Feed mills, flour mills, cement works and fertiliser packers still stack sacks by hand, and lifting 25 to 50 kg all shift injures people. They need a floor-standing palletizing robot arm with a sack gripper that takes sacks off a conveyor and stacks them on pallets around it. We sell it from a catalogue to these plants and to the firms that equip their packing lines, 300 a year. It must therefore suit many layouts, and must let a customer fit another tool.

It runs two shifts a day in a dusty hall. The control cabinet stands apart. After a power cut the arm must know its position without being referenced again. If power or air fails, the arm must stay where it is and keep its sack.

We have a machine shop with sheet cutting, welding and painting. Outside suppliers cover casting, forging, extrusion, moulding, gears, heat treatment and plating.

| Need | Target or limit |
|---|---|
| Sacks, filled | 25 to 50 kg; 70 to 200 mm thick; up to 750 × 450 mm |
| Load beyond the gripper's own mass | 85 kg |
| Reach, swivel axis to sack centre | at least 2,900 mm |
| Stack at 2,400 mm from the axis | from a 150 mm pallet up to 2,000 mm |
| Swing about the vertical | at least 320° |
| Rate, 90° between conveyor and pallet | 400 sacks an hour |
| Mass with stand and gripper | at most 1,800 kg |
| Feet on the floor | within 1,100 mm square |
| Supply | 400 V three-phase, 12 kW; air at 6 bar |
| Tool face | ISO 9409-1-125-6-M10 |
| Hard stops, three main axes | hold at full load and speed (ISO 10218-1) |

# The design

**What the sacks ask of the arm**

The gripper with its air and signal feed-through will weigh about 77 kg, so with 85 kg of load the wrist carries 162 kg. The worst static case is both arms level. The worst swing is at full reach: at 133 degrees/s (2.32 rad/s) and 3.255 m a sack feels 17.5 m/s² outward. With the tangential part that makes about 20 m/s², or 1,000 N on a 50 kg sack.

**Keeping the sack level without a motor**

A driven wrist pitch axis would hold 162 × 9.81 × 0.255 = 405 N m all day. It would also put another motor and reducer at the arm's end, where every 10 kg costs the elbow 156 N m. Two parallelograms do the job passively. Turret, lower arm, rear link and elbow block form one; elbow block, forearm, upper link and wrist form the other. That leaves four driven axes: swivel, shoulder, elbow and tool turn.

The elbow could be driven from the turret by a crank and rod. This would take most of the 170 kg elbow unit off the arm, up to 1,900 N m at the shoulder. But such a linkage locks when crank and arm line up. I put the motor on the level elbow block, where the forearm's 135° has no such dead point, and balance the extra weight.

Lower arm 1,125 mm, forearm 1,595 mm and three offsets give 255 + 1,125 + 25 + 1,595 + 255 = 3,255 mm.

**Shoulder and elbow**

Both use a 35 N m servo motor (88 N m peak) and a cycloidal reducer of ratio 144: 35 × 144 × 0.85 = 4,280 N m rated, 10,700 N m peak.

- Elbow: wrist, gripper and load ask 202 × 9.81 × 1.595 = 3,160 N m. Forearm and upper link bring that to about 3,700.
- Shoulder: about 485 kg hangs at 1.125 m, which is 5,350 N m, and the links bring it to about 6,300. That is over the rating. Two 8 kN gas springs between turret and rear link help. At 75° of lean, the worst place, their lever is 132 mm, so 6,085 − 2,110 leaves about 4,000 N m.

The forearm is aluminium. The same walls in iron would add some 90 kg, or 1,000 N m at the shoulder, which the drive doesn't have.

**A swivel with its middle free**

Cables outside the column would have to wrap round it for a full turn. A hollow reducer lets five cables rise through a fixed tube of 82 mm bore, with 1.2 m free to twist half a turn each way. The motor then stands 180 mm off the axis and drives through 30 and 114 teeth: 35.61 × 114/30 = 135 in all. The reducer limits this axis to 3,100 N m rated and 7,800 peak.

The controller lowers the acceleration with reach, to 160 degrees/s² (2.8 rad/s²) at full reach. There 7,800 N m covers 2,790 kg m²; gripper and load alone are 162 × 3.255² = 1,720, and the arm adds roughly 1,200. That is about 5% too much, so at full load and reach the controller lowers the limit to 150 degrees/s², where the torque covers 2,980 kg m²; this is to be tested.

**Links and pivots**

The rear link carries the forearm's whole moment into the turret. Its distance from the lower arm shrinks from 522 mm at best to 122 mm at 46° behind upright, where 3,700 N m and the 405 N m of the overhung load become about 34 kN. Plain bushes would hammer at each reversal, so the four forks run on preloaded pairs of tapered roller bearings on 50 mm journals.

The upper link is nearest the wrist pivot, 115 mm, with the forearm 15° up. With the load's centre up to 0.65 m below the pivot, a 1 g stop then gives 162 × 9.81 × (0.255 + 0.65) = 1,440 N m, or about 13 kN. The elbow's upper hard stop may double that. A 60 × 40 × 4 box section buckles at about 145 kN over 1,595 mm.

**Tool turn and gripper**

A ratio of 41 gives 289 N m rated and 800 peak. Gripper and a 50 kg sack, about 13 kg m², need 455 N m to reach 400 degrees/s in 0.2 s.

Suction leaks on dusty woven sacks, so two jaws of nine tines close under the sack and a pad presses it down. A 50 mm cylinder at 6 bar gives 1,180 N. With friction of 0.4 on both faces this holds about 1,140 N against the 1,000 N above. That margin of 1.14 is too thin for a friction grip, which should have about 2, so with a sack the controller holds the swivel to 90 degrees/s and 100 degrees/s². The sack then pulls with about 500 N, which leaves a margin of about 2.3. Each 80 mm jaw cylinder pulls 2,720 N on a 179 mm lever when shut, 487 N m. Half the sack and half the pad's force, 835 N at the tips 150 mm inside the shaft, ask 125.

**Stops that still allow a whole turn**

A fixed swivel block with a crush tube on each side would take 302 mm, dog included, on a 372 mm radius. That is 47°, and leaves only 313°. So the tubes ride on a slide that the dog pushes 42 mm each way. One tube, with the slide's friction, takes an estimated 10 kJ against the arm's 8.1 kJ, and is then renewed. Shoulder and elbow meet polyurethane.

**How the pieces are made**

Base, turret, lower arm, rear link and elbow block are ductile iron; forearm and wrist housing are A356-T6. All are sand castings: 300 a year justifies patterns and cores for these closed boxes, but not metal moulds over a metre long. They get 1.5° of draft, 3 mm of stock and, where a box is closed, core holes in its walls. Bearing seats are bored in line.

Pins, bearing covers, motor adapters and the tool flange are turned. Gripper plates and tines are cut from 6061. The stand is welded S235, its seats milled afterwards into one plane.

Motors, reducers, gears, bearings, gas springs, cylinders, valves and the feed-through are bought.

**Cables, air and lost power**

Three plugs and an air inlet enter at the rear of the base. The harness climbs the rear link in hinged clamps and loops at each joint. Two lithium cells keep the encoders counting; either does so alone, so they are changed one at a time.

At shoulder and elbow the motor's 55 N m brake holds 55 × 144 = 7,920 N m, more than the unbalanced shoulder asks. Pilot check valves shut the air into jaws and pad.

**Assembly and service**

The turret is built upside down with its reducer, then base and cable tube, and the unit goes on the stand. Swivel motor, lower arm, rear link, elbow unit, forearm and wrist follow. The gas springs are charged once pinned. The gripper is built on a bench and hangs by four M12 screws reached from above. Reducers have grease ports, and gauge notches set the zeros of the three main axes, a pin that of the tool turn.

**Check against the brief**

- Sacks: missed for the widest, thickest ones. The pad leaves about 55 to 230 mm, the tines span 844 mm, and their bends lie about 490 mm apart, but they draw in to about 390 mm at the top of a 200 mm sack. That is 60 mm short of a 450 mm sack, so the jaw shafts must move out by 30 mm each and the tines grow by as much to keep their tips under the pad. The cylinders' length and levers have to be worked out again for this, and with them what holds half-shut jaws against their own weight. The fit of the widest, thickest sacks and the grip on soft ones are to be tested.
- Load of 85 kg: not shown yet. On static torque the elbow has 16% spare, but the shoulder only 7%, on estimated masses. The parts must be weighed and the sum redone before release; if it falls short, the gas springs must be stronger. The swivel's acceleration at full reach is to be tested.
- Reach: met, 3,255 mm.
- Stack: met. At 2,400 mm the flange rises to about 2,850 mm, and the opening tines sweep 617 mm below it, so they clear 2,230 mm. It also comes down below 767 mm, the height at which they clear the pallet. Tines 30 mm longer sweep about 20 mm deeper, for which there is room.
- Swing: met, 360°.
- Rate: swings of 1.9 s with a sack and 1.5 s without, four lifts of about 0.75 s and two grips of 0.7 s make 7.8 s, or about 460 an hour. To be tested.
- Mass: about 1,600 kg estimated; to be weighed.
- Feet: met, 970 mm square. Outboard masses of about 1,300 kg m outweigh 1,685 kg × 0.485 m, so the floor anchors are essential.
- Supply: 400 V and 6 bar met. The motors total 17.8 kW, and the swivel alone can peak at 7,800 × 2.32 = 18 kW, so the controller caps the drives' joint draw at 12 kW; what this costs in rate is to be tested.
- Tool face: met, six M10 on a 125 mm circle round an 80 mm centring bore.
- Hard stops: missed at the elbow's lower end, which stops only a bare, jogged arm. Its block, lug and post must be sized for the loaded arm at full speed, which may cost some of the forearm's 135°. The others are to be tested; the elbow's upper stop has just 2 mm to spare. A swivel motor still driving would add 7,800 × 0.083/0.372 = 1,740 J, which nearly uses up the crush tube, so the tube must take more.
- Position and sack kept without power or air: provided for; valve leakage to be tested.
- Dust: the arm's joints, connector panel, battery lid and hatch are sealed, but the jaws' bronze bushes are open to it; to be tested. Flour and feed dust can also explode: the buyer must say whether the hall is a classed zone, for which motors and valves aren't specified.
- Two shifts a day: not shown; the life of reducers, bearings and twisting cables must be calculated from the load cycle.
- Volume: the processes suit 300 a year; not costed.

Three more weak spots stay open. The swivel pinion overhangs its motor shaft with 1.9 kN at peak against 2 kN allowed. The motor's full 88 N m would make that 2.5 kN, so the drive must be limited to 68 N m. Acceleration is halved behind upright; the rate there has to be worked out. After an overrun at speed the rear link's bearings need checking, unless a sum of the shock clears them.

The model that follows doesn't have the wider jaws, a lower elbow stop for the loaded arm or a stronger crush tube yet, and all three hold up its release.

design.py (build123d, millimetres) builds the pieces and their assembly, and ends with product, the parts list, where each made piece names the folder of its shop programs. Its other words: bodies: what moves as one, the first standing still; joins: how the copies of a body hold; joints: a tree, each at 0 in the pose drawn; stops: copies that meet at the end of a range; loops: pins that close a linkage; couples: gears, screws, belts and cables; followers: pushed along until they touch; cables: drawn only; order: each copy with the way it comes from, and how far; show: about six seconds of the product at work; stands: false if it is held, hung or bolted down; mounted: what a wall, door or bench holds; pushed: stays until it is moved on; yearly: how many are made in a year; spec: the ratings, loads, sizes and flows of such a product; drives: what moves each axis; tools: tool points with their payload; unit: two parts of one bought reducer or screw; tolerances: datums, sizes and fits that matter, by piece. Part 1 of 5:

FILE: design.py
"""Four-axis sack palletizing robot on its pedestal, with a clamshell gripper."""

import functools
import math
from collections import defaultdict, namedtuple

from build123d import *


# The links swing in the xz plane. Each is drawn in that plane, with its own Z toward the near side (-y).

# ---------------------------------------------------------------- axes
PEDESTAL_H = 550  # to the seats of the base
SHOULDER = (255, 730)  # from the swivel axis and the base face
LOWER_ARM, FOREARM = 1125, 1595
ELBOW_STEP = (25, 285)  # axis 3 from the lower arm's top pivot
WRIST_OUT, FLANGE_DROP = 255, 200
REAR_OFFSET, FRONT_OFFSET = (-450, 265), (395, 225)  # short sides of the two parallelograms
BASE_TURN, LEAN, PITCH, TOOL_TURN, JAW_TILT = -3, 26.5, -8.5, -7, -20
DRAFT, STOCK, BLEND = 1.5, 3, 10  # castings
EDGE_R, EDGE_BREAK, RIM_BREAK = 3, 0.5, 1  # edges that a hand or a cable meets are cast round, or chamfered on large plates and on milled bosses
SPOT_R, SPOT_H = 12, 2  # a cable clamp is drawn down on a milled spot that stands proud of the cast skin
PILOT_PLAY, SEAT_PLAY = 0.1, 0.05  # off a turned spigot; on the H8 seat of a bought reducer
CORD, GLAND_W, GLAND_DEPTH = 3, 4, 2.4  # all O-rings: squeezed 20%, their grooves filled to 74%
FOAM_W, FOAM_T, REBATE = 8, 6, 4  # foam seals under the covers lie in cast rebates, squeezed by a third
NOTCH_W, ZERO_PIN = 10, 8  # at an axis's zero a gauge key drops into the notches of both links; on axis 4 a pin goes through ring and flange

# ---------------------------------------------------------------- pedestal
TOP_W, TOP_T, TOP_HOLE, TOP_SINK = 870, 25, 420, 3  # the seats are sunk into one plane after welding
LEG_W, LEG_WALL, LEG_AT = 150, 8, 350
FOOT_W, FOOT_T, ANCHOR_AT = 270, 20, 105
RAIL_W, RAIL_WALL, RAIL_Z = 80, 5, 120
LEG_L, RAIL_L = PEDESTAL_H + TOP_SINK - TOP_T - FOOT_T, 2 * LEG_AT - LEG_W
FILTER_Z, FILTER_PITCH, COCK_X, COCK_PITCH = 410, 52, 268, 44

# ---------------------------------------------------------------- base
SOLE_W, SOLE_CUT, SOLE_T, PAD_T, PAD_D = 385, 280, 50, 6, 64
BOLT_AT, LIFT_AT = (335, 250), 300  # foot bolts; threads for four M20 eye bolts, open to both sides
DOWEL_AT, DOWEL_D, DOWEL_PAD = (358, 150), 16, 44
DRUM_R, BASE_H, BASE_WALL = 330, 200, 18
FLOOR_Z, CARRIER_Z = 90, 120
RIB_T, RIB_RING, RIB_Z, RIB_TURNS = 16, 180, (48, 14), range(-45, 226, 45)  # under the floor: ring and ribs, with their lower edge at ring and wall
BOX_W, BOX_Y, BOX_H, BOX_WALL = 410, 440, 196, 22
MOUTH_H, BOX_DEPTH, PARTITION, LEAD_HOLE_AT, LEAD_HOLE_D = BOX_H - 2 * BOX_WALL - 4, 88, 12, (36, 56), 30  # a partition parts the cells' room from the plugs'; the hole in it, up and inward from the panel's middle
DUCT_AT, DUCT_SIZE, DUCT_LANES, DUCT_EARTH = (-72, 62), (204, 44), (-128, -146, -87, -69, -6), -162  # from the box to the underside; x of each cable
PANEL_W, PANEL_H, PANEL_T, PANEL_Z = 400, 184, 4, 101  # connector panel and battery lid together
LID_SEAM, LID_GAP, PANEL_EDGE = 68, 1, (15, 9)  # x of the seam between them; their screws from the edges
PLUG_X, PLUG_Z, PLUG_SCREWS, PLUG_WINDOW = (-150, -78, -6), 0, (32, 103), (36, 86)
AIR_AT = (40, 10)
LOOP_Z, LOOP_R = -140, 64  # under the floor the cables hang in a loop, which lets the panel come 250 out
EARTH_AT, DRAIN_AT = (-75, 75), (0, -85)  # under the floor, seen from below
BOARD_PLUGS, CELL_XS = [(-12, 32 - 24 * k) for k in range(4)], (31, -31)
BOARD_W, BOARD_H, BOARD_T, BOARD_AT, BOARD_SCREWS, BOARD_GAP = 86, 110, 1.6, (128.5, 0), (76, 100), 10

# ---------------------------------------------------------------- hard stops, each 0.5 to 2 degrees past the controller's range
# Axis 1: a dog on the turret pushes a slide along a pin on the base, until a crush tube on the slide meets a lug; so the axis keeps a whole turn.
# The tube folds at about 100 kN over 83 mm and takes 10 kJ with the slide's friction; at full reach, load and speed the arm brings 8.1 kJ. It is renewed after an overrun.
STOP_Y, STOP_Z, STOP_PIN_D, STOP_PLAY, STOP_OVERRUN = 372, 160, 45, 0.2, 7
DOG_R, DOG_W, DOG_BRACKET_W = 380, 40, 90
SLIDE_W, SLIDE_T, SLIDE_TOP, SLIDE_FOOT, SLIDE_NOSE = 72, 30, 68, 50, 16  # top and foot from the pin's axis
CRUSH_D, CRUSH_WALL, CRUSH_L, CRUSH_TAPER = 70, 3, 116, (1.5, 12)  # the taper starts the first fold
STOP_TRAVEL = (DOG_W + SLIDE_T) / 2 + STOP_OVERRUN  # each way from the middle
STOP_LUG_X, STOP_LUG_Y, STOP_WEB_Z = 214, (235, 430), STOP_Z - SLIDE_FOOT - 1  # the web between the lugs keeps the slide upright
STOP_POCKET = [(148, 411, 14), (-148, 411, 14), (-148, 316, 14), (0, 354, 340), (148, 316, 14)]  # under the web
# Axis 2: forward the rear link's belly meets the turret's buffer; backward an anvil in its fork meets a pad, which has room to bulge in a pocket of the lower arm.
BACK_PAD, BACK_PAD_FOOT, BACK_PAD_SCREWS = (110, 50, 45), 5, [(-44, 0), (44, 0)]
BACK_POCKET = (140, 55, 21)  # length of its floor, width from the arm's far face, depth
ANVIL_LINE, ANVIL_Z = [(26, -100, 8), (150, -100, 8), (150, -38, 8), (72, -38, 30), (26, -60, 8)], 16
# Axis 3: two lugs on the forearm's hub meet two blocks on a post of the elbow block.
# The upper stop takes the loaded arm at full speed. The lower one stops the bare arm when it is jogged; with the gripper on, floor and pedestal leave no room to go so far.
ELBOW_RANGE, OVERRUN, POST_TURN, POST_END = (-120, 15), (0.5, 1), 155, -80
ELBOW_PAD_R, ELBOW_PAD_TURN = 220, 30  # the blocks' faces are radial, to either side of the post
ELBOW_PAD, ELBOW_PAD_FOOT, ELBOW_PAD_Z, ELBOW_PAD_SCREWS = (96, 70, 60), 8, -28, [(-28, 0), (28, 0)]

# ---------------------------------------------------------------- swivel drive, hollow reducer of size 320C
CASE_Z, SWIVEL_OD, SWIVEL_PILOT, SWIVEL_CARRIER, SWIVEL_FLANGE = 205, 440, 380, 340, 35
SWIVEL_CASE_PCD, SWIVEL_CARRIER_PCD, SWIVEL_RATIO = 410, 290, 35.61
MODULE, WHEEL_TEETH, PINION_TEETH, BACKLASH = 2.5, 114, 30, 0.06  # off each gear
GEAR_CENTRES = MODULE * (WHEEL_TEETH + PINION_TEETH) / 2
WHEEL_Z, WHEEL_T, WHEEL_BORE, WHEEL_PCD, WELL_Z = 328, 25, 130, 156, 300
CEILING_Z, DECK_Z, ADAPTER_T, ADAPTER_D, ADAPTER_FLAT, ADAPTER_PILOT, ADAPTER_PCD, ADAPTER_BOSS = 358, 400, 45, 290, 98, 120, 160, 96
# The pinion is clamped on the motor's long shaft and has no other bearing: its teeth push with 1.0 kN at the rated torque and 1.9 kN at the peak
LONG_SHAFT, LONG_SHAFT_L, PINION_FACE = 42, 113, (89, 122)  # from the motor's face
LANES = [(-16, 5, 14), (0, 17, 14), (16, 5, 14), (10, -14, 14), (-10, -14, 16)]  # x, y, diameter of the cables in the tube: swivel, shoulder, elbow, wrist, conduit
LANES_TURN, ARCH_Z, ARCH_R = 90, 730, 84  # the cables lie untwisted in the middle of the range; they rise freely to an arch in the tower
TUBE_D, TUBE_BORE, TUBE_TOP, TUBE_FLANGE, TUBE_PCD = 95, 82, 394, (124, 6), 110
SWIVEL_MOTOR_TURN = -95
SWIVEL_MOTOR = (GEAR_CENTRES * math.cos(math.radians(SWIVEL_MOTOR_TURN)), GEAR_CENTRES * math.sin(math.radians(SWIVEL_MOTOR_TURN)))

# ---------------------------------------------------------------- arm drives, reducer of size 500N; z from the case's seat toward the output
CASE_OD, CASE_PILOT, CASE_FLANGE, CASE_PCD, CASE_SCREWS = 325, 284, 38, 305, 24
CARRIER_D, CARRIER_FACE, CARRIER_PCD, CARRIER_SCREWS, ARM_RATIO = 253, 98, 205, 18, 144
RECESS, CHAMBER, PLATE_SEAT, PLATE_T, PLATE_D, PLATE_PILOT, PLATE_PCD = 54, 42, 75, 25, 295, 236, 268
MOTOR_FACE = PLATE_SEAT + PLATE_T
HUB_RIM, HUB_FLOOR, HUB_CUP, HUB_POCKET, HUB_REGISTER = 60, 30, 296, 236, 6
HUB_COVER_D, HUB_COVER_PCD = 272, 254
SHOULDER_SEAT, ELBOW_SEAT = 2, 110  # the cases' seats, toward the near side
MOTOR_W, MOTOR_L, MOTOR_CAP, MOTOR_PILOT, MOTOR_PCD, MOTOR_SHAFT, MOTOR_SHAFT_L = 180, 205, 62, 114.3, 200, 35, 55

# ---------------------------------------------------------------- wrist drive, reducer of size 42N; z down from the barrel's foot
BARREL_FOOT, BARREL_R, RING_SKIRT, RING_SPIGOT, RING_TOP, RING_PCD = 176, 116, 22, 180, 106, 206
WRIST_CASE_OD, WRIST_CASE_PILOT, WRIST_CASE_FLANGE, WRIST_CASE_PCD = 159, 136, 20, 147
WRIST_CARRIER_D, WRIST_CARRIER_FACE, WRIST_CARRIER_PCD, WRIST_RATIO = 116, 46, 98, 41  # the carrier's face lies level with the barrel's foot
WRIST_MOTOR_W, WRIST_MOTOR_L, WRIST_MOTOR_PILOT, WRIST_MOTOR_PCD = 130, 150, 110, 145
MOTOR_SEAL, WRIST_MOTOR_SEAL = 126, 115  # bores of the O-rings under the motors
WRIST_INLET, WRIST_OUTLET, OUTLET_NOTCH = -91, 10, (40, 20)  # heights of the grease nipple and the outlet, which is reached through a notch in the ring
FLANGE_D, FLANGE_PCD, FLANGE_PILOT, FLANGE_T = 160, 125, 80, FLANGE_DROP - BARREL_FOOT  # ISO 9409-1-125-6-M10
# Air and signals cross axis 4 in a rotary feed-through on the tool flange; a pin in the ring keeps its stator from turning. z down from the flange's face.
UNION_H, UNION_STATOR, UNION_FOOT, UNION_PIN, UNION_PORTS, UNION_PORT_L = 66, 45, 200, (RING_PCD / 2, 0), (-16, 16), 14
COIL_AT, COIL_R, COIL_PITCH, COIL_TURNS = (62, -122, -56), 40, 18, 5  # the spare length of hose and lead to its stator hangs behind the barrel

# ---------------------------------------------------------------- pivots: tapered roller bearings 33010 in the forks, sealed bearings of 35 x 72 in the upper link's eyes
PIN_D, PIN_SEAT, BEARING_D, BEARING_W, CUP_W, PRESS = 50, 52, 80, 24, 19, 0.03
COLLAR_D, COLLAR_T = 62, 4  # the pin is drawn in up to its collar; a ring of the same size lies on the other side
JOURNAL_FIT, NILOS_T, SHIM_T = 0.02, 0.3, 1  # m6 under a bearing; sealing ring; the shim is chosen to set the preload
ABUTMENT = 73  # bore of shim and cover behind a cup, clear of the cage
LUG, WRIST_LUG, FORK_GAP, CHEEK = 54, 90, 5, 36  # half widths of the lugs
COVER_D, COVER_T, COVER_PCD, COVER_BOSS = 120, 6, 100, 65
STUB_D, STUB_COLLAR, STUB_HEAD, STUB_SPACER, STUB_EYE, STUB_SEAT = 35, 46, 62, 13, 34, 25
# The upper link's bearings lie in its tube's plane. The one at the wrist aligns itself, so the horn doesn't bend the link; the one at the elbow keeps it upright.
LINK_BORE, LINK_BEARING_D, ROLLER_W, BALL_W, LINK_PIN_FLANGE = 35, 72, 28, 27, (132, 137)

# ---------------------------------------------------------------- links: outlines run anticlockwise round hubs and corners (x, y, radius); a negative hub is passed on its other side
Hub = namedtuple("Hub", "x y r")
FORK_Z, LINK_Z, ROD_Z, ROD_W, ROD_H, ROD_WALL, EYE_R, EYE_L = 152, 45, 70, 40, 60, 4, 50, 80  # middle planes of lower arm's fork, rear link and upper link
TENON_L, TENON_W, ROOT_GAP, WELD_BEVEL = 20, 46, 4, 2  # each eye's tenon backs the butt welds to the tube's wide faces, which are bevelled
HORN_Z = (96, 145)
LOWER_LINE = [Hub(0, 0, 168), (120, -243, 260), Hub(LOWER_ARM, 0, 88), (880, 10, 700), (320, 12, 450)]
LOWER_ROOM = [Hub(60, -179, 20), (122, -230, 240), (985, -98, 34), Hub(961, 0, 24), (861, -2, 680), (317, 0, 462), Hub(176, 56, 20), Hub(0, 0, -163)]
LOWER_NEAR, LOWER_FAR, LOWER_CAP, LOWER_WALL = (203, 240), 63, 215, 12
LOWER_CHEEK = [(LOWER_ARM - 200, -148, 10), Hub(LOWER_ARM, 0, 64), (LOWER_ARM - 200, 140, 10)]  # the fork's far cheek lets the upper link pass when the forearm is right down
REAR_LINE = [Hub(0, 0, 80), (95, -78, 200), (390, 20, 600), (860, 6, 500), Hub(LOWER_ARM, 0, 72), (910, 78, 500), (400, 215, 500), (15, 135, 110)]
REAR_ROOM = [(142, -51, 22), (185, -37, 40), (215, -14, 40), (350, 31, 600), (860, 16, 400), (985, -15, 22), (985, 66, 22), (908, 68, 300), (400, 205, 480), (142, 151, 22)]  # the wall is doubled over the buffer
REAR_HALF, REAR_WALL, THROAT = 85, 10, 125
FORE_LINE = [Hub(0, 0, 172), (235, 2, 170), (700, 30, 3000), Hub(FOREARM, 0, 56), (110, 258, 260)]
FORE_ROOM = [Hub(39, 180, 20), Hub(0, 0, -162), Hub(184, -3, 20), (236, 15, 60), (700, 42, 3000), (1530, -36, 16), (1530, 53, 16), (112, 245, 130)]
FORE_NEAR, FORE_FAR, FORE_CAP, FORE_WALL, FORE_SLOT = 44, (-122, -48), -130, 12, (802, 92, 155, 62)
BEAD_H, BEAD_W, BEAD_SLOPE = 24, 24, 30  # inside the forearm a bead runs round each opening
FORE_EYE = FORE_NEAR + 2  # the wrist's eye ends short of the upper link, which passes over the pin's long collar when the forearm runs into its upper stop
TOP_PIVOT = (-ELBOW_STEP[0], -ELBOW_STEP[1])
REAR_PIVOT = (TOP_PIVOT[0] + REAR_OFFSET[0], TOP_PIVOT[1] + REAR_OFFSET[1])
BLOCK_R, BLOCK_PARTING = 180, 72
BLOCK_TAIL = [(-475, -82, 42, -3, 95), (-410, -76, 56, -3, 95), (-345, -72, 76, 6, 101), (-275, -76, 98, 29, 135), (-205, -100, 118, 53, 176), (-115, -125, 125, 62, 198)]  # x, y0, y1, z0, z1
BLOCK_LUG = [Hub(*TOP_PIVOT, 76), (118, -165, 200), Hub(50, -40, 116), Hub(-130, -20, 70), (-108, -185, 160)]
BLOCK_HORN = [Hub(10, 20, 154), (205, 78, 200), Hub(*FRONT_OFFSET, 54)]
BLOCK_POCKET = [(192, 92, 14), (335, 205, 14), (305, 236, 14), (112, 172, 14)]
TAIL_POCKET = [(-196, -18, 5), (-232, -66, 5), (-184, -70, 5)]
WRIST_KEEL = [Hub(0, 0, 80), (215, -122, 130), (358, -24, 80)]
WRIST_NEAR = [*WRIST_KEEL, Hub(*FRONT_OFFSET, 54), (150, 72, 220)]
WRIST_FAR = [*WRIST_KEEL, Hub(410, 108, 34), (170, 47, 200)]
WRIST_GAP = [(-120, -150, 20), (76, -150, 20), (100, -70, 24), (270, -70, 40), (335, -16, 30), (520, -16, 20), (520, 330, 20), (-120, 330, 20)]  # between the cheeks; the floor under it ties them to the barrel
BARREL_HEAD, BARREL_LEAN, BARREL_OVAL = -12, 28, (124, 104)
WRIST_CHEEK, WRIST_SLOT = 126, (185, -30, 135, 52)
TOWER_PIVOT = (SHOULDER[0] + REAR_OFFSET[0], SHOULDER[1] + REAR_OFFSET[1])
TOWER_LINE = [(-262, 360, 30), (262, 360, 30), (275, 520, 150), Hub(*SHOULDER, 176), (120, 872, 200), (-262, 872, 60)]
TOWER_FLOOR = 398  # the deck is no thicker under the tower than beside it
TOWER_ROOM = [(-246, TOWER_FLOOR, 24), (244, TOWER_FLOOR, 24), (250, 540, 24), (75, 600, 120), (60, 856, 24), (-246, 856, 44)]
FEED_PAD, FEED_PAD_Y, SKIRT_R = 80, 362, 302  # inside the skirt a pad leads from the deck to its riser
TOWER_LUG = [(-245, 848, 8), (-30, 848, 8), (-95, 900, 60), Hub(*TOWER_PIVOT, 70)]
TOWER_Z, TOWER_WALL, CHEEK_R, WINDOW_Y, WINDOW_Z, WINDOW_D = (-92, 50), 16, 185, 20, 500, 84
DRUM_SCOOP = [(88, 342, 4), (186, 340, 4), (154, 374, 6)]
TOWER_HATCH, HATCH_RIM, HATCH_T = (-60, 640, 220, 130), 26, 3  # on the far side
BUFFER_X, BUFFER_Z, BUFFER_D, BUFFER_H = 75, 905, 90, 60
SPRING_FOOT, SPRING_HEAD, SPRING_SEAT = (-171, 825), (467, 145), 175  # two gas springs: on the turret, on the rear link, and their faces to either side
BRACKET_LINE = [(-75, 190, 15), (-55, 145, 15), (120, 95, 15), (250, 110, 15), (105, 262, 25)]
BRACKET_T, BRACKET_SCREWS, BRACKET_CLAMP = 8, [(150, 112), (205, 122)], (85, 228)
MAST_L, BLOCK_MAST_AT, WRIST_MAST_AT, BLOCK_CLAMP_AT = 100, (-135, 178, 65), (430, 152, 66), (-325, 36, 126)  # x, y, heading; x, y, z
REAR_CLAMP_AT, WRIST_CLAMP_AT, TOWER_CLAMP_AT = (965, 38), (105, 15), (-195, 640)

# ---------------------------------------------------------------- gripper: x along the sack, y across it, z = 0 on its top plate
MOUNT_W, MOUNT_T, MOUNT_PITCH, WASHER_T = 250, 20, 210, 2.5  # the whole gripper hangs under an adapter, by four screws that are reached from above
GRIP_T, GRIP_W, SIDE_AT, SIDE_T, SIDE_L = 20, 300, 148, 15, 430
SHAFT_AT, SHAFT_D, BUSH_D, BUSH_FLANGE = (220, -75), 25, 32, 4
END_Z, END_H, END_T = -112, 40, 20
TINES, TINE_PITCH, TINE_T = 9, 104, 12
BAR_AT, BAR_Y, BAR_W, BAR_T, BAR_L = (206, 312), -55, 30, 25, 880
ARM_T, ARM_HUB, STRAP_T = 20, 28, 3
ARM_AT = SIDE_AT + SIDE_T + BUSH_FLANGE + 0.3
# Each cylinder stands on the other jaw's shaft and pulls at a tie rod between the horns of its jaw's arms, so no shaft carries the jaw's torque
HORN_L, HORN_TURN, CYLINDER_AT, CYLINDER_EYE, SET_COLLAR = 180, -42.5, 94, 30, (45, 13)
HORN_PIN = (HORN_L * math.cos(math.radians(HORN_TURN)), HORN_L * math.sin(math.radians(HORN_TURN)))
# The pad presses sacks from 60 to 220 thick on to the tines with 1,180 N: friction of 0.4 then holds 1,140 N, and on the slower swing with a sack 50 kg pull with about 500 N
PAD_Z, PAD_SIZE, PAD_STROKE, PAD_SCREWS, PAD_BORE = -255, (300, 160, 8), 175, (20, 90), 50
GAUGE_X, GAUGE_D, HOSE_WINDOW, HOSE_OPENING = 55, 76, (112, -68), (68, 40)
SIDE_TOP = 250
SIDE_LINE = [(-SIDE_L, END_Z - 20, 3), (-350, END_Z - 12, 100), (350, END_Z - 12, 100), (SIDE_L, END_Z - 20, 3), (SIDE_L, END_Z + 22, 3), (SIDE_TOP, -GRIP_T, 3), (-SIDE_TOP, -GRIP_T, 3), (-SIDE_L, END_Z + 22, 3)]
TINE_LINE = [(185, -112, 8), (352, -124, 30), Hub(321, -316, 6), (398, BAR_Y - BAR_T, 50), (185, BAR_Y - BAR_T, 3)]
ARM_LINE = [Hub(0, 0, ARM_HUB), Hub(*HORN_PIN, ARM_HUB), (168, BAR_Y, 14), (330, BAR_Y, 3), (330, -20, 10)]

PITCHES = {3: 0.5, 4: 0.7, 5: 0.8, 6: 1, 8: 1.25, 10: 1.5, 12: 1.75, 16: 2, 20: 2.5}
HEADS = {3: (5.5, 2.5), 4: (7, 3), 5: (8.5, 4), 6: (10, 5), 8: (13, 6), 10: (16, 8), 12: (18, 10), 16: (24, 14), 20: (30, 17)}  # ISO 4762: head, key
POINT = math.tan(math.radians(31))  # a drill's cone, per radius
BOTTOM = (Align.CENTER, Align.CENTER, Align.MIN)
TOP = (Align.CENTER, Align.CENTER, Align.MAX)


# ================================================================ features
def polar(r, angle, centre=(0, 0)):
    return (centre[0] + r * math.cos(math.radians(angle)), centre[1] + r * math.sin(math.radians(angle)))


def circle(pcd, count, start=0, centre=(0, 0)):
    return [polar(pcd / 2, start + 360 * k / count, centre) for k in range(count)]


def corners(w, h, centre=(0, 0)):
    return [(centre[0] + i * w / 2, centre[1] + j * h / 2) for i, j in ((1, 1), (-1, 1), (-1, -1), (1, -1))]


def up(z, x=0, y=0):
    return Plane((x, y, z), (1, 0, 0), (0, 0, 1))


def down(z, x=0, y=0):
    return Plane((x, y, z), (1, 0, 0), (0, 0, -1))


def bends(stations):
    """The arcs of an outline: centre, radius (negative in a hollow), the heading into it and its turn."""
    size = [s.r if isinstance(s, Hub) else 0 for s in stations]
    heading = []
    for k, (a, b) in enumerate(zip(stations, stations[1:] + stations[:1])):
        heading.append(math.atan2(b[1] - a[1], b[0] - a[0]) + math.asin((size[k] - size[(k + 1) % len(size)]) / math.dist(a[:2], b[:2])))
    arcs = []
    for k, (x, y, r) in enumerate(stations):
        into, turn = heading[k - 1], (heading[k] - heading[k - 1]) % math.tau
        turn -= math.tau * (size[k] < 0)
        if not size[k]:
            turn -= math.tau * (turn > math.pi)
            back, r = r * math.tan(abs(turn) / 2), math.copysign(r, turn)
            x, y = x - back * math.cos(into) - r * math.sin(into), y - back * math.sin(into) + r * math.cos(into)
        arcs.append((x, y, r, into, turn))
    return arcs


def outline(stations, inset=0, z=0):
    """A face bounded by straights and tangent arcs."""
    arcs = [[(x + (r - inset) * math.sin(into + turn * t), y - (r - inset) * math.cos(into + turn * t), z) for t in (0, 0.5, 1)] for x, y, r, into, turn in bends(stations)]
    edges = [e for a, b in zip(arcs, arcs[1:] + arcs[:1]) for e in (Edge.make_three_point_arc(*a), Edge.make_line(a[2], b[0]))]
    return Face(Wire(edges))


def flank(stations, k, share, z):
    """A plane on the straight that leaves station k, with its Z outward and its X along the outline."""
    arcs = bends(stations)
    (x, y, r, into, turn), (u, v, q, way, _) = arcs[k], arcs[(k + 1) % len(arcs)]
    out = Vector(math.sin(way), -math.cos(way))
    a, b = Vector(x, y, z) + out * r, Vector(u, v, z) + out * q
    return Plane(a + (b - a) * share, b - a, out)


def sloped(z, length):
    """The plane at height z, or through the heights z at x = 0 and x = length."""
    return Plane((0, 0, z[0]), (length, 0, z[1] - z[0]), (z[0] - z[1], 0, length)) if isinstance(z, tuple) else up(z)


def slab(stations, far, near, parting, edges, length=1, draft=DRAFT):
    """A cast body: the outline, drafted both ways from the parting to its far and near face, with rounded edges."""
    faces = sloped(far, length), sloped(near, length)
    low, high = (min(far) - 15 if isinstance(far, tuple) else far), (max(near) + 15 if isinstance(near, tuple) else near)
    with BuildPart() as body:
        add(Solid.make_loft([outline(stations, abs(z - parting) * math.tan(math.radians(draft)), z).outer_wire() for z in sorted({low, parting, high})], ruled=True))
        for plane, z, keep in zip(faces, (far, near), (Keep.TOP, Keep.BOTTOM)):
            if isinstance(z, tuple):
                split(bisect_by=plane, keep=keep)
        for plane, radius in zip(faces, edges):
            if radius:
                fillet([e for e in body.edges() if all(abs(plane.to_local_coords(e @ t).Z) < 0.01 for t in (0, 0.5, 1))], radius)
    return body.part


def puck(at, r, far, near, parting, edges=(0, 0)):
    """A round cast hub, drafted both ways from the parting, where its radius is r."""
    lean = math.tan(math.radians(DRAFT))
    rim = [(r - lean * (parting - far), far)] * (far < parting) + [(r, parting)] + [(r - lean * (near - parting), near)] * (near > parting)
    with BuildPart() as hub:
        with BuildSketch(Plane((*at, 0), (1, 0, 0), (0, -1, 0))) as section:
            Polygon((0, far), *rim, (0, near), align=None)
            for corner, radius in zip((rim[0], rim[-1]), edges):
                if radius:
                    fillet(section.vertices().sort_by_distance((*corner, 0))[0], radius)
        revolve(section.sketch, Axis((*at, 0), (0, 0, 1)))
    return hub.part


def boss(plane, r, depth, taper=8):
    """A cast boss under a machined face of radius r."""
    return Solid.make_cone(r + depth * math.tan(math.radians(taper)), r, depth, plane.offset(-depth))


def mast_seat(x, y, turn, z):
    return Plane((x, y, z), (*polar(1, turn - 90), 0), (*polar(1, turn), 0))


def ear(plane, depth, far, near, parting, edges):
    """A cast ear under a mast's seat."""
    return slab([(*tuple(plane.from_local_coords((x, 0, z)))[:2], 6) for x, z in ((17, 0), (-17, 0), (-17 - depth / 4, -depth), (17 + depth / 4, -depth))], far, near, parting, edges)


def beam(rows, parting, edge, wall=0):
    """A cast beam along X, lofted through rows (x, y0, y1, z0, z1) with drafted flanks and round edges."""
    lean, sections = math.tan(math.radians(2)), []
    for x, y0, y1, z0, z1 in rows:
        y0, y1, high, low = y0 + wall, y1 - wall, lean * (z1 - parting), lean * (parting - z0)
        face = Face(Wire.make_polygon([(x, y1, parting), (x, y1 - high, z1), (x, y0 + high, z1), (x, y0, parting), (x, y0 + low, z0), (x, y1 - low, z0)]))
        for z in (z0, z1):
            face = face.fillet_2d(min(edge, 0.8 * abs(z - parting)), [v for v in face.vertices() if abs(v.Z - z) < 0.01])
        sections.append(face.outer_wire())
    return Solid.make_loft(sections)


def blended(body, *others, r=BLEND):
    """Bodies cast as one, with a fillet where each meets the first."""
    for other in others:
        with BuildPart() as casting:
            add(body)
            add(other)
            fillet(casting.edges(Select.NEW), r)
        body = casting.part
    return body


def forked(body, gaps, parting):
    """A cast body less the room between a fork's cheeks; the edges that this leaves are rounded, to each side of the parting."""
    halves = []
    for keep in (Keep.TOP, Keep.BOTTOM):
        with BuildPart() as half:
            add(body)
            split(bisect_by=up(parting), keep=keep)
            add(gaps, mode=Mode.SUBTRACT)
            fillet([e for e in half.edges(Select.NEW) if abs((e @ 0.5).Z - parting) > 0.1], EDGE_R)
        halves.append(half.part)
    return halves[0] + halves[1]


def lathe(outer, inner=()):
    """A body of revolution about Z from (diameter, z) along its outside and along its bore, both with z rising."""
    inner = list(inner) or [(0, outer[0][1]), (0, outer[-1][1])]
    with BuildPart() as turned:
        with BuildSketch(Plane.XZ) as section:
            Polygon(*[(d / 2, z) for d, z in list(outer) + inner[::-1]], align=None)
        revolve(section.sketch, Axis.Z)
    return turned.part


def stepped(z, *steps, edge=0.5, bore=False):
    """(diameter, z) along steps (diameter, up to z) that start at z; outer corners are chamfered."""
    way, points = (-1 if bore else 1), []
    for k, (d, end) in enumerate(steps):
        free = [not 0 <= j < len(steps) or way * (d - steps[j][0]) > 2 * edge for j in (k - 1, k + 1)]
        points += [(d - way * 2 * edge, z), (d, z + edge)] if free[0] and edge and d else [(d, z)]
        points += [(d, end - edge), (d - way * 2 * edge, end)] if free[1] and edge and d else [(d, end)]
        if k and 0 < abs(d - steps[k - 1][0]) < 0.5:  # a relief begins with a shallow ramp
            j = len(points) - 2 - free[1]
            j, shift = (j, 1) if d < steps[k - 1][0] else (j - 1, -1)
            points[j] = (points[j][0], points[j][1] + shift)
        z = end
    return points


def ring(outside, inside, z0, z1, edge=0):
    return lathe(stepped(z0, (outside, z1), edge=edge), stepped(z0, (inside, z1), edge=edge, bore=True))


def spigot_gland(d, z):
    """Root diameter and flanks of an O-ring's groove round a spigot of the nominal size d."""
    return d - 2 * GLAND_DEPTH, z - GLAND_W / 2, z + GLAND_W / 2


def face_gland(bore, plane):
    """The groove for an O-ring in a face."""
    return ring(bore + 2 * GLAND_W, bore, -GLAND_DEPTH, 1).moved(plane.location)


# Holes go in from a plane whose Z points out of the metal. kind: drill, tap, ream (with a lead-in), sink (for an ISO 10642 head) or counterbore (for an ISO 4762 head).
Holes = namedtuple("Holes", "name plane spots kind d depth")
# A seat is a machined face of radius "face" (0: left as cast) with round steps (diameter, depth), of which the last ends in a cored hole "core". in_line: bored in one pass with the seat opposite.
# rim: the face stands proud, and its outer edge is chamfered.
Seat = namedtuple("Seat", "name plane face steps core lead in_line rim", defaults=[1, False, False])
CLEAR = {3: 3.4, 4: 4.5, 5: 5.5, 6: 6.6, 8: 9, 10: 11, 12: 13.5, 16: 17.5, 20: 22}
COUNTERBORE = {6: 11, 8: 15, 10: 18, 12: 20}
SINK = 13.5


def tap_drill(d):
    return {8: 6.8, 12: 10.2}.get(d, round(d - PITCHES[d], 1))


@functools.cache
def hole_shape(kind, d, depth):
    bore = {"tap": tap_drill, "sink": CLEAR.get, "counterbore": CLEAR.get}.get(kind, float)(d)
    end = depth + 3 * PITCHES[d] if kind == "tap" else depth
    mouth = {"drill": lambda: [(d, 0)], "tap": lambda: [(bore, -depth), (d, -depth), (d, 0)], "ream": lambda: [(d, -0.8), (d + 1.6, 0)], "sink": lambda: [(bore, (bore - SINK) / 2), (SINK, 0)],
             "mouth": lambda: [(d, -RIM_BREAK), (d + 2 * RIM_BREAK, 0)],
             "counterbore": lambda: [(bore, -d - 0.5), (COUNTERBORE[d], -d - 0.5), (COUNTERBORE[d], 0)]}[kind]()
    tip = [(0, -end - bore / 2 * POINT)] if bore <= 25 else [(0, -end)]
    return lathe(tip + [(bore, -end)] + mouth + [(mouth[-1][0], 2)], [(0, 2)])


def drilled(table):
    """The cutters for a table of holes."""
    return [hole_shape(h.kind, h.d, h.depth).moved(h.plane.location * Pos(*spot)) for h in table for spot in h.spots]


def mouths(holes, *faces):
    """The chamfers where open holes come out of these faces."""
    axes = [Axis(holes.plane.from_local_coords((*spot, 0)), holes.plane.z_dir) for spot in holes.spots]
    return [Holes(holes.name, Plane(face.intersect(axis), z_dir=face.z_dir), [(0, 0)], "mouth", holes.d, 2 * RIM_BREAK) for face in faces for axis in axes]


def seat_steps(seat):
    """Diameter, start, depth and lead-in of each step; a shallow relief has none."""
    return [(d, top, depth, seat.lead * (depth - top > 2)) for (d, depth), top in zip(seat.steps, [0] + [s[1] for s in seat.steps])]


def bored(table):
    """The cutters for a table of seats."""
    cutters = []
    for seat in table:
        if seat.steps:
            wall = [p for d, top, depth, lead in seat_steps(seat) for p in ((d + 2 * lead, -top), (d, -top - lead), (d, -depth))[not lead:]]
            cutters.append(lathe(wall[::-1] + [(wall[0][0], 1)]).moved(seat.plane.location))
        if seat.rim:
            cutters.append(lathe(*[[(2 * (seat.face + RIM_BREAK), -2 * RIM_BREAK), (2 * (seat.face + RIM_BREAK + way * 3 * RIM_BREAK), RIM_BREAK)] for way in (1, -1)]).moved(seat.plane.location))
    return cutters


def cored(seat, through, out=STOCK + 2):
    """The core's shape in a seat: it leaves stock on each wall and floor, and runs on to the depth "through"."""
    steps = [(d - 2 * STOCK, depth - STOCK) for d, depth in seat.steps if d - 2 * STOCK > seat.core] + [(seat.core, through)] * bool(seat.core)
    wall = [p for (d, depth), top in zip(steps, [-out] + [s[1] for s in steps]) for p in ((d, -top), (d, -depth))]
    return lathe(wall[::-1]).moved(seat.plane.location)


def slot(x, y, length, width, z0, z1, turn=0, taper=0):
    with BuildPart() as cutter:
        with BuildSketch(up(z0, x, y)) as section:
            SlotOverall(length, width, rotation=turn)
        extrude(section.sketch, z1 - z0, taper=taper)
    return cutter.part


def flare(face, x, y, length, width, turn=0):
    """The bevel that a core leaves round a slot in a face."""
    with BuildPart() as bevel:
        with BuildSketch(Plane(face.intersect(Axis((x, y, 0), (0, 0, 1))), (*polar(1, turn), 0), face.z_dir).offset(-EDGE_R - 1)):
            SlotOverall(length - 2, width - 2)
        extrude(amount=EDGE_R + 2, taper=-45)
    return bevel.part


def bead(face, wall, x, y, length, width, turn=0):
    """The bead round a slot, on the inside of the wall under a face."""
    with BuildPart() as rim:
        with BuildSketch(Plane(face.intersect(Axis((x, y, 0), (0, 0, 1))), (*polar(1, turn), 0), face.z_dir).offset(-wall - BEAD_H)):
            SlotOverall(length + 2 * BEAD_W, width + 2 * BEAD_W)
        extrude(amount=BEAD_H + 1, taper=BEAD_SLOPE - 90)
    return rim.part


Notch = namedtuple("Notch", "plane depth")


def notch(face, r, angle, depth):
    """A zeroing notch in the rim of a face; its round end lies at the radius r."""
    return Notch(Plane(face.from_local_coords((*polar(r, angle), 0)), face.from_local_coords((*polar(1, angle), 0)) - face.origin, face.z_dir), depth)


def notched(n):
    return slot(15, 0, 30 + NOTCH_W, NOTCH_W, -n.depth, 4).moved(n.plane.location)


def teeth(count):
    """The outline of a spur gear of 20 degrees, with a tooth on +X."""
    pitch, angle = MODULE * count / 2, math.radians(20)
    root, base, tip = pitch - 1.25 * MODULE, pitch * math.cos(angle), pitch + MODULE
    involute = lambda a: math.tan(a) - a
    half = lambda r: math.degrees((math.pi * MODULE / 2 - BACKLASH) / (2 * pitch) + involute(angle) - involute(math.acos(min(base / r, 1))))
    radii, edges = (root, (root + tip) / 2, tip), []
    for k in range(count):
        mid, step = 360 * k / count, 360 / count
        rise, fall = [polar(r, mid - half(r)) for r in radii], [polar(r, mid + half(r)) for r in radii[::-1]]
        edges += [Edge.make_three_point_arc(*rise), Edge.make_three_point_arc(rise[2], polar(tip, mid), fall[0]), Edge.make_three_point_arc(*fall),
                  Edge.make_three_point_arc(fall[2], polar(root, mid + step / 2), polar(root, mid + step - half(root)))]
    return Face(Wire(edges))


def threads(table):
    """The tapped holes of a table, for the product's list."""
    ends = [(h, h.plane.from_local_coords((*s, 0)), h.plane.from_local_coords((*s, -h.depth))) for h in table if h.kind == "tap" for s in h.spots]
    return [{"male": False, "d": h.d, "pitch": PITCHES[h.d], "from": list(a), "to": list(b)} for h, a, b in ends]


def stud(d, z0, z1):
    return [{"male": True, "d": d, "pitch": PITCHES[d], "from": [0, 0, z0], "to": [0, 0, z1]}]


# ================================================================ what several castings share
def housing_seats(drive):
    """Reducer seat and motor plate seat of the turret's cheek or the elbow block; drive lies on the case's seat, Z toward the output."""
    return [Seat("reducer seat", drive.offset(RECESS), 0, [(CASE_OD + 5, RECESS), (CASE_PILOT + SEAT_PLAY, RECESS + CHAMBER)], PLATE_PILOT - 2 * STOCK),
            Seat("motor plate seat", turned_over(drive.offset(-MOTOR_FACE)), 0, [(PLATE_D + 3, PLATE_T), (PLATE_PILOT, MOTOR_FACE - CHAMBER + 1)], PLATE_PILOT - 2 * STOCK)]


def housing_holes(drive):
    return [Holes("reducer case", drive, circle(CASE_PCD, CASE_SCREWS, 7.5), "tap", 12, 26),
            Holes("motor plate", turned_over(drive.offset(-PLATE_SEAT)), circle(PLATE_PCD, 8, 22.5), "tap", 10, 19)]


def housing_core(drive):
    reducer, plate = housing_seats(drive)
    return cored(reducer, RECESS + CHAMBER + 20).fuse(cored(plate, PLATE_T + 25))


def grease_inlet(plane, wall):
    return [Holes("grease nipple", plane, [(0, 0)], "tap", 10, 12), Holes("grease passage", plane, [(0, 0)], "drill", 6, wall + 1)]


def hub_seats(drive, cap):
    """Carrier seat, cover seat and screw seat of an arm's hub; cap: the cover's seat, from the case's seat."""
    return [Seat("carrier seat", turned_over(drive.offset(CARRIER_FACE - HUB_REGISTER)), 0, [(CARRIER_D + SEAT_PLAY, HUB_REGISTER)], 130),
            Seat("cover seat", drive.offset(cap), HUB_COVER_D / 2 + 2, [(HUB_POCKET, 12)], HUB_POCKET - 2 * STOCK, rim=True),
            Seat("screw seat", drive.offset(CARRIER_FACE + HUB_FLOOR + STOCK), 0, [(HUB_POCKET - 2, STOCK)], 150, 0)]


def hub_holes(drive, cap):
    floor = drive.offset(CARRIER_FACE + HUB_FLOOR)
    return [Holes("carrier screws", floor, circle(CARRIER_PCD, CARRIER_SCREWS, 10), "drill", CLEAR[16], HUB_FLOOR + 1),
            Holes("grease outlets", floor.offset(-4), HUB_OUTLETS, "tap", 10, HUB_FLOOR - 4),
            Holes("hub cover", drive.offset(cap), circle(HUB_COVER_PCD, 6), "tap", 6, 13)]


def hub_cores(drive, cap):
    """The cup over the reducer and the pocket for the carrier's screws, as cast."""
    face, floor = CARRIER_FACE - HUB_REGISTER, CARRIER_FACE + HUB_FLOOR
    cup = lathe([(HUB_CUP, HUB_RIM - 4), (HUB_CUP - 2, face - 4), (HUB_CUP - 10, face), (CARRIER_D - 6, face), (CARRIER_D - 6, CARRIER_FACE - STOCK), (130, CARRIER_FACE - STOCK), (120, CARRIER_FACE + 4)])
    pocket = lathe([(140, floor - 4), (150, floor + STOCK), (286, floor + STOCK), (298, floor + 10), (292, cap - 42), (HUB_POCKET + 6, cap - 22), (HUB_POCKET + 6, cap - 12 + 2), (HUB_POCKET - 2 * STOCK, cap - 8), (HUB_POCKET - 2 * STOCK, cap + STOCK + 2)])
    return [cup.moved(drive.location), pocket.moved(drive.location)]


def turned_over(plane):
    return Plane(plane.origin, plane.x_dir, -plane.z_dir)


def both_faces(at, middle, half):
    return up(middle + half, *at), down(middle - half, *at)


def fork_seats(at, middle, lug):
    return [Seat("bearing seat", plane, COVER_BOSS, [(BEARING_D, CHEEK + 1)], BEARING_D - 2 * STOCK, in_line=True, rim=True) for plane in both_faces(at, middle, lug + FORK_GAP + CHEEK)]


def fork_holes(at, middle, lug):
    return [Holes("bearing cover", plane, circle(COVER_PCD, 4, 45), "tap", 6, 13) for plane in both_faces(at, middle, lug + FORK_GAP + CHEEK)]


def lug_seats(at, middle, lug, r=40):
    return [Seat("pin seat", plane, r, [(PIN_SEAT, lug + 1)], PIN_SEAT - 2 * STOCK, in_line=True) for plane in both_faces(at, middle, lug)]


def through_core(at, d, middle, half):
    return Solid.make_cylinder(d / 2 - STOCK, 2 * (half + STOCK + 2), up(middle - half - STOCK - 2, *at))


def horn_seat():
    return Seat("link pin seat", up(HORN_Z[1], *FRONT_OFFSET), 45, [(LINK_BEARING_D, HORN_Z[1] - LINK_PIN_FLANGE[0]), (PIN_SEAT, HORN_Z[1] - HORN_Z[0] + 1)], PIN_SEAT - 2 * STOCK, in_line=True)


def clip_groove(plane):
    """For a circlip that lies on the plane."""
    return ring(CLIP_GROOVE[0], 60, 0, CLIP_GROOVE[1]).moved(plane.location)


def clamp_seats(*planes):
    return [Seat("cable clamp's spot", plane, SPOT_R, [], 0) for plane in planes]


def spots_under(seats):
    return [boss(s.plane, s.face, SPOT_H + 3, 20) for s in seats]


def stub_seats(at, middle=0):
    return [Seat("stub pin seat", plane, 34, [(STUB_D, STUB_SEAT)], 0, rim=True) for plane in both_faces(at, middle, SPRING_SEAT)]


def stub_holes(seats):
    return [Holes("gas spring pin", s.plane.offset(-STUB_SEAT), [(0, 0)], "tap", 12, 34) for s in seats]


HUB_OUTLETS = circle(70, 2)
HORN_CLIP, CLIP_GROOVE = up(LINK_PIN_FLANGE[1], *FRONT_OFFSET), (75, 2.65)  # DIN 472, 72


# ================================================================ base
BASE_SEATS = [Seat("rim", up(BASE_H), DRUM_R, [], 2 * (DRUM_R - BASE_WALL), rim=True),
              Seat("carrier seat", up(CARRIER_Z + 5), 0, [(SWIVEL_CARRIER + SEAT_PLAY, 5), (TUBE_D, 5 + CARRIER_Z - FLOOR_Z + 1)], TUBE_D - 2 * STOCK),
              Seat("screw seat", down(FLOOR_Z), 165, [], TUBE_D - 2 * STOCK)]
BOLTS = [(i * a, j * b) for a, b in (BOLT_AT, BOLT_AT[::-1]) for i in (1, -1) for j in (1, -1)]
DOWELS, LIFTS = [(i * DOWEL_AT[0], DOWEL_AT[1]) for i in (1, -1)], corners(2 * LIFT_AT, 2 * LIFT_AT)
BOLT_SEATS = [*[Seat("sole pad", down(0, *at), PAD_D / 2, [], 0) for at in BOLTS], *[Seat("dowel pad", down(0, *at), DOWEL_PAD / 2, [], 0) for at in DOWELS],
              *[Seat("bolt seat", up(SOLE_T + 3, *at), 22, [], 0) for at in BOLTS + LIFTS]]
BASE_DOWELS = Holes("dowels", down(0), [(x, -y) for x, y in DOWELS], "ream", DOWEL_D, SOLE_T + 2)
BASE_NOTCH = notch(up(BASE_H), DRUM_R - 1, 0, 24)
STOP_AXIS = Plane((0, STOP_Y, STOP_Z), (0, 1, 0), (1, 0, 0))
STOP_GAP = STOP_TRAVEL + SLIDE_T / 2 + CRUSH_L - (STOP_Z - CRUSH_D / 2 + CRUSH_TAPER[0] - PAD_T) * math.tan(math.radians(DRAFT))  # the lugs' inner faces, at the parting
STOP_SCREW = up(BOX_H, (STOP_GAP + STOP_LUG_X) / 2, STOP_Y)
PANEL_FACE = Plane((0, -BOX_Y, PANEL_Z), (1, 0, 0), (0, -1, 0))
PANEL_SPAN, LID_SPAN = (-PANEL_W / 2, LID_SEAM - LID_GAP / 2), (LID_SEAM + LID_GAP / 2, PANEL_W / 2)
PANEL_MOUTH, LID_MOUTH = (BOX_WALL - BOX_W / 2, LID_SEAM - PARTITION / 2), (LID_SEAM + PARTITION / 2, BOX_W / 2 - BOX_WALL)
LEAD_HOLE = Plane((LID_MOUTH[0], LEAD_HOLE_AT[1] - BOX_Y, PANEL_Z + LEAD_HOLE_AT[0]), (0, 1, 0), (1, 0, 0))


def spanned(span, height, r):
    return [(*p, r) for p in corners(span[1] - span[0], height, (sum(span) / 2, 0))]


def rim_screws(span, count):
    first, last = span[0] + PANEL_EDGE[0], span[1] - PANEL_EDGE[0]
    return [(first + (last - first) * k / (count - 1), side * (PANEL_H / 2 - PANEL_EDGE[1])) for k in range(count) for side in (1, -1)]


PANEL_SCREWS, LID_SCREWS = rim_screws(PANEL_SPAN, 3), rim_screws(LID_SPAN, 2)
BASE_DRAINS = Holes("drains", up(CARRIER_Z), circle(500, 4, 22.5), "drill", 9, 30)
TUBE_SCREWS, TUBE_MOUTH = circle(TUBE_PCD, 4, 45), Seat("mouth for the tube's O-ring", down(FLOOR_Z), 0, [(TUBE_D, 6)], 0)
BASE_LIFTS = Holes("eye bolts", up(SOLE_T + 3), LIFTS, "tap", 20, SOLE_T + 2)
BASE_HOLES = [Holes("cable tube and earth", down(FLOOR_Z), [*TUBE_SCREWS, EARTH_AT], "tap", 6, 13),
              Holes("grease outlet", down(FLOOR_Z), [DRAIN_AT], "tap", 10, CARRIER_Z - FLOOR_Z),
              Holes("carrier screws", up(CARRIER_Z), circle(SWIVEL_CARRIER_PCD, 18, 10), "drill", CLEAR[16], CARRIER_Z - FLOOR_Z + 1),
              Holes("foot bolts", up(SOLE_T + 3), BOLTS, "drill", CLEAR[20], SOLE_T + 4),
              BASE_LIFTS,
              *[Holes("stop pin", face.offset(STOP_LUG_X), [(0, 0)], "drill", STOP_PIN_D, STOP_LUG_X - STOP_GAP) for face in (STOP_AXIS, turned_over(STOP_AXIS))],
              Holes("stop pin's screw", STOP_SCREW, [(0, 0)], "drill", CLEAR[8], BOX_H - STOP_Z),
              Holes("stop pin's thread", STOP_SCREW.offset(STOP_Z - STOP_PIN_D / 2 + 1 - BOX_H), [(0, 0)], "tap", 8, 16), *mouths(BASE_DOWELS, up(SOLE_T)), *mouths(BASE_LIFTS, BASE_LIFTS.plane)]
BASE_PANEL_HOLES = Holes("panel and lid", PANEL_FACE, PANEL_SCREWS + LID_SCREWS, "tap", 6, 12)


def stop_cradle():
    """Two lugs and the web between them."""
    depth, middle = STOP_LUG_Y[1] - STOP_LUG_Y[0], sum(STOP_LUG_Y) / 2
    lean = (STOP_WEB_Z - PAD_T) * math.tan(math.radians(DRAFT))
    with BuildPart() as cradle:
        add(slab([(*p, 14) for p in corners(2 * STOP_LUG_X, depth, (0, middle))], PAD_T, BOX_H, PAD_T, (0, 5)))
        add(slab([(*p, 14) for p in corners(2 * (STOP_GAP + lean), 2 * depth, (0, middle))], STOP_WEB_Z, BOX_H + 5, STOP_WEB_Z, (12, 0), draft=-DRAFT), mode=Mode.SUBTRACT)
        fillet(cradle.edges(Select.NEW), EDGE_R)
    return cradle.part

@functools.cache
def base_skin():
    sole = [(*p, 35) for p in ((SOLE_W, -SOLE_CUT), (SOLE_W, SOLE_CUT), (SOLE_CUT, SOLE_W), (-SOLE_CUT, SOLE_W), (-SOLE_W, SOLE_CUT), (-SOLE_W, -SOLE_CUT), (-SOLE_CUT, -SOLE_W), (SOLE_CUT, -SOLE_W))]
    drum = lathe([(2 * DRUM_R + 60, SOLE_T - 5), (2 * DRUM_R + 24, SOLE_T + 14), (2 * DRUM_R + 10, SOLE_T + 45), (2 * DRUM_R, BASE_H)])
    box = slab([(*p, 16) for p in corners(BOX_W, 300, (0, 100 - BOX_Y))], PAD_T, BOX_H, PAD_T, (0, 6))
    with BuildPart() as skin:
        add(blended(slab(sole, PAD_T, SOLE_T, PAD_T, (0, 10)), drum))
        add(box)
        split(bisect_by=PANEL_FACE, keep=Keep.BOTTOM)
        add([boss(s.plane, s.face, 8) for s in BOLT_SEATS])
        add(stop_cradle())
    return skin.part


@functools.cache
def base_rooms():
    inside = 2 * (DRUM_R - BASE_WALL)
    upper = lathe([(TUBE_D - 6, FLOOR_Z - 5), (TUBE_D - 6, CARRIER_Z - 4), (190, CARRIER_Z - 4), (200, CARRIER_Z + STOCK), (SWIVEL_CARRIER - 6, CARRIER_Z + STOCK), (SWIVEL_CARRIER - 6, CARRIER_Z + 5), (SWIVEL_CARRIER + 24, CARRIER_Z + 5),
                   (SWIVEL_CARRIER + 50, CARRIER_Z - 4), (inside - 20, CARRIER_Z - 4), (inside, CARRIER_Z + 6), (inside, BASE_H + STOCK + 2)])
    lower = lathe([(inside + 16, 0), (inside + 8, FLOOR_Z - 4), (inside - 12, FLOOR_Z + 6), (350, FLOOR_Z + 6), (330, FLOOR_Z), (0, FLOOR_Z)], [(0, 0)])
    with BuildPart() as ribs:
        add(ring(2 * RIB_RING + RIB_T, 2 * RIB_RING - RIB_T, RIB_Z[0], CARRIER_Z))
        for turn in RIB_TURNS:
            with BuildSketch(Plane.XZ.rotated((0, 0, turn))) as rib:
                Polygon((RIB_RING, RIB_Z[0] + 2), (DRUM_R, RIB_Z[1]), (DRUM_R, CARRIER_Z), (RIB_RING, CARRIER_Z), align=None)
            extrude(rib.sketch, RIB_T / 2, both=True)
    with BuildPart() as room:
        for left, right in (PANEL_MOUTH, LID_MOUTH):
            for lip, start, end in ((0, -2, REBATE), (FOAM_W, REBATE, 14), (0, 14, BOX_DEPTH)):
                with BuildSketch(PANEL_FACE.offset(-start)) as mouth:
                    with Locations(((left + right) / 2, 0)):
                        RectangleRounded(right - left - 2 * lip, MOUTH_H - 2 * lip, 14 - lip)
                extrude(mouth.sketch, start - end)
        add(Solid.make_cylinder(LEAD_HOLE_D / 2, PARTITION + 2, LEAD_HOLE.offset(-PARTITION - 1)))
        with BuildSketch(PANEL_FACE.offset(-80)) as duct:
            with Locations((DUCT_AT[0], DUCT_AT[1] - PANEL_Z)):
                RectangleRounded(*DUCT_SIZE, 16)
        extrude(duct.sketch, -110)
    return [upper, lower - ribs.part, room.part, slab(STOP_POCKET, 0, STOP_WEB_Z - 20, 0, (0, 10))]


def make_base():
    with BuildPart() as base:
        add(base_skin())
        add(base_rooms(), mode=Mode.SUBTRACT)
        add([*bored([*BASE_SEATS, TUBE_MOUTH]), notched(BASE_NOTCH)], mode=Mode.SUBTRACT)
        add(drilled([BASE_DRAINS, BASE_PANEL_HOLES, BASE_DOWELS, *BASE_HOLES]), mode=Mode.SUBTRACT)
    return base.part


# ================================================================ turret (X forward, Y up from the base face, Z toward the near side)
def level(height, x=0, z=0):
    """A level plane of the turret or the wrist, looking up."""
    return Plane((x, height, z), (1, 0, 0), (0, 1, 0))


SHOULDER_DRIVE = up(SHOULDER_SEAT, *SHOULDER)
ADAPTER_FACE = level(DECK_Z, SWIVEL_MOTOR[0], -SWIVEL_MOTOR[1])
ADAPTER_SCREWS = circle(ADAPTER_PCD, 6)
TURRET_UNDER = [Seat("swivel case seat", turned_over(level(CASE_Z)), SWIVEL_OD / 2 + 6, [(SWIVEL_PILOT + SEAT_PLAY, 24)], SWIVEL_PILOT + SEAT_PLAY - 2 * STOCK),
                Seat("centre bearing and seal", turned_over(level(CEILING_Z)), 0, [(150 + JOURNAL_FIT, 16), (142, 18), (120, 30)], 104)]  # the outer ring slides in, and it alone meets the shoulder
TURRET_TOP = [Seat("motor adapter seat", ADAPTER_FACE, ADAPTER_BOSS, [(ADAPTER_PILOT, 12)], ADAPTER_PILOT - 12),
              Seat("buffer seat", level(BUFFER_Z, BUFFER_X), BUFFER_D / 2 + 1, [], 0, rim=True)]
TURRET_SIDES = [*housing_seats(SHOULDER_DRIVE), *lug_seats(TOWER_PIVOT, LINK_Z, LUG), *stub_seats(SPRING_FOOT)]
TURRET_DRAINS = Holes("skirt vents", level(DECK_Z), [(-170, 205), (170, 205), (-215, -150), (215, -150)], "drill", 9, 40)  # they take the fixture's screws
TURRET_CLAMP, TOWER_CLAMP = flank(TOWER_LINE, 5, 0.36, 0).offset(SPOT_H), down(TOWER_Z[0] - SPOT_H, *TOWER_CLAMP_AT)
TURRET_SPOTS = clamp_seats(TURRET_CLAMP, TOWER_CLAMP)
HATCH_FACE, HATCH_STRAIGHT = down(TOWER_Z[0], *TOWER_HATCH[:2]), TOWER_HATCH[2] - TOWER_HATCH[3]
HATCH_SCREWS = [polar(TOWER_HATCH[3] / 2 + HATCH_RIM - 9, way * a, (0, way * HATCH_STRAIGHT / 2)) for way in (1, -1) for a in (5, 90, 175)]
SKIRT_NOTCH, CHEEK_NOTCH = notch(turned_over(level(CASE_Z + 2)), DRUM_R - 1, 90, 24), notch(SHOULDER_DRIVE.offset(RECESS), CHEEK_R - 8, -45, 16)
TURRET_HOLES = [Holes("swivel case", turned_over(level(CASE_Z)), circle(SWIVEL_CASE_PCD, 24, 7.5), "tap", 12, 25),
                Holes("motor adapter", ADAPTER_FACE, ADAPTER_SCREWS, "tap", 10, 19),
                Holes("buffer", TURRET_TOP[1].plane, [(0, 0)], "tap", 12, 22),  # the bare turret is lifted by an eye bolt in it
                *housing_holes(SHOULDER_DRIVE),
                *stub_holes(TURRET_SIDES[4:])]
TURRET_INLET = level(DECK_Z - 5.5, 0, -150)
TURRET_JIG = [*[Holes("cable clamp", plane, [(0, 0)], "tap", 8, 19 + SPOT_H) for plane in (TURRET_CLAMP, TOWER_CLAMP)], Holes("hatch cover", HATCH_FACE, HATCH_SCREWS, "tap", 6, TOWER_WALL + 2),
              *grease_inlet(TURRET_INLET, DECK_Z - CEILING_Z)]


DOG_BRACKET_Z = STOP_Z + SLIDE_TOP + 5


def dog_rib():
    """The dog hangs under a bracket, and runs on through the skirt to the inner wall."""
    return slab([(2 - DOG_R, CASE_Z, 5), (-DRUM_R + 20, CASE_Z, 20), (-205, CASE_Z + 40, 5), (-205, CASE_Z + 95, 5), (-297, CASE_Z + 95, 5), (2 - DOG_R, CASE_Z + 45, 5)], -DOG_W / 2, DOG_W / 2, 0, (3, 3))


@functools.cache
def turret_skin():
    with BuildPart() as drum:
        with BuildSketch() as section:
            Polygon((0, CASE_Z), (SWIVEL_OD / 2 + 6, CASE_Z), (SWIVEL_OD / 2 + 8, CASE_Z + 2), (DRUM_R, CASE_Z + 2), (DRUM_R, CASE_Z + 26), (306, CASE_Z + 70), (SKIRT_R, DECK_Z - 14), (0, DECK_Z + 2), align=None)
            for corner, radius in (((SKIRT_R, DECK_Z - 14), 45), ((306, CASE_Z + 70), 60), ((DRUM_R, CASE_Z + 26), 16)):
                fillet(section.vertices().sort_by_distance((*corner, 0))[0], radius)
        revolve(section.sketch, Axis.Y)
    with BuildPart() as skin:
        add(drum.part)
        add(Solid.extrude_taper(outline(DRUM_SCOOP, z=200), (0, 0, 110), -2) - drum.part.moved(Pos(0, 0, -6)), mode=Mode.SUBTRACT)
        add(boss(ADAPTER_FACE, ADAPTER_BOSS, 40, 12))
        add(blended(slab(TOWER_LINE, *TOWER_Z, 0, (22, 22)), puck(SHOULDER, CHEEK_R, SHOULDER_SEAT - MOTOR_FACE, SHOULDER_SEAT + RECESS, 0, (14, 8)), r=16))
        add(blended(slab(TOWER_LUG, -5, 44, 0, (EDGE_R, 5)), puck(TOWER_PIVOT, 62, -3, LINK_Z + LUG - 6, 0, (0, 10)), r=3))
        add([boss(s.plane, s.face, 8) for s in TURRET_SIDES[2:4]])
        add([boss(s.plane, s.face, SPRING_SEAT - abs(z) + 22, 5) for s, z in zip(TURRET_SIDES[4:], TOWER_Z[::-1])])
        add(lathe([(156, DECK_Z - 6), (90, DECK_Z + 40)]).moved(level(0).location))  # the wall round the neck
        add([dog_rib(), slab([(-DOG_R, DOG_BRACKET_Z, 8), (-280, DOG_BRACKET_Z, 8), (-280, CASE_Z + 130, 12), (-DOG_R, CASE_Z + 60, 24)], -DOG_BRACKET_W / 2, DOG_BRACKET_W / 2, 0, (6, 6))])
        add([boss(TURRET_TOP[1].plane, TURRET_TOP[1].face, 42, 5), *spots_under(TURRET_SPOTS)])
    return skin.part
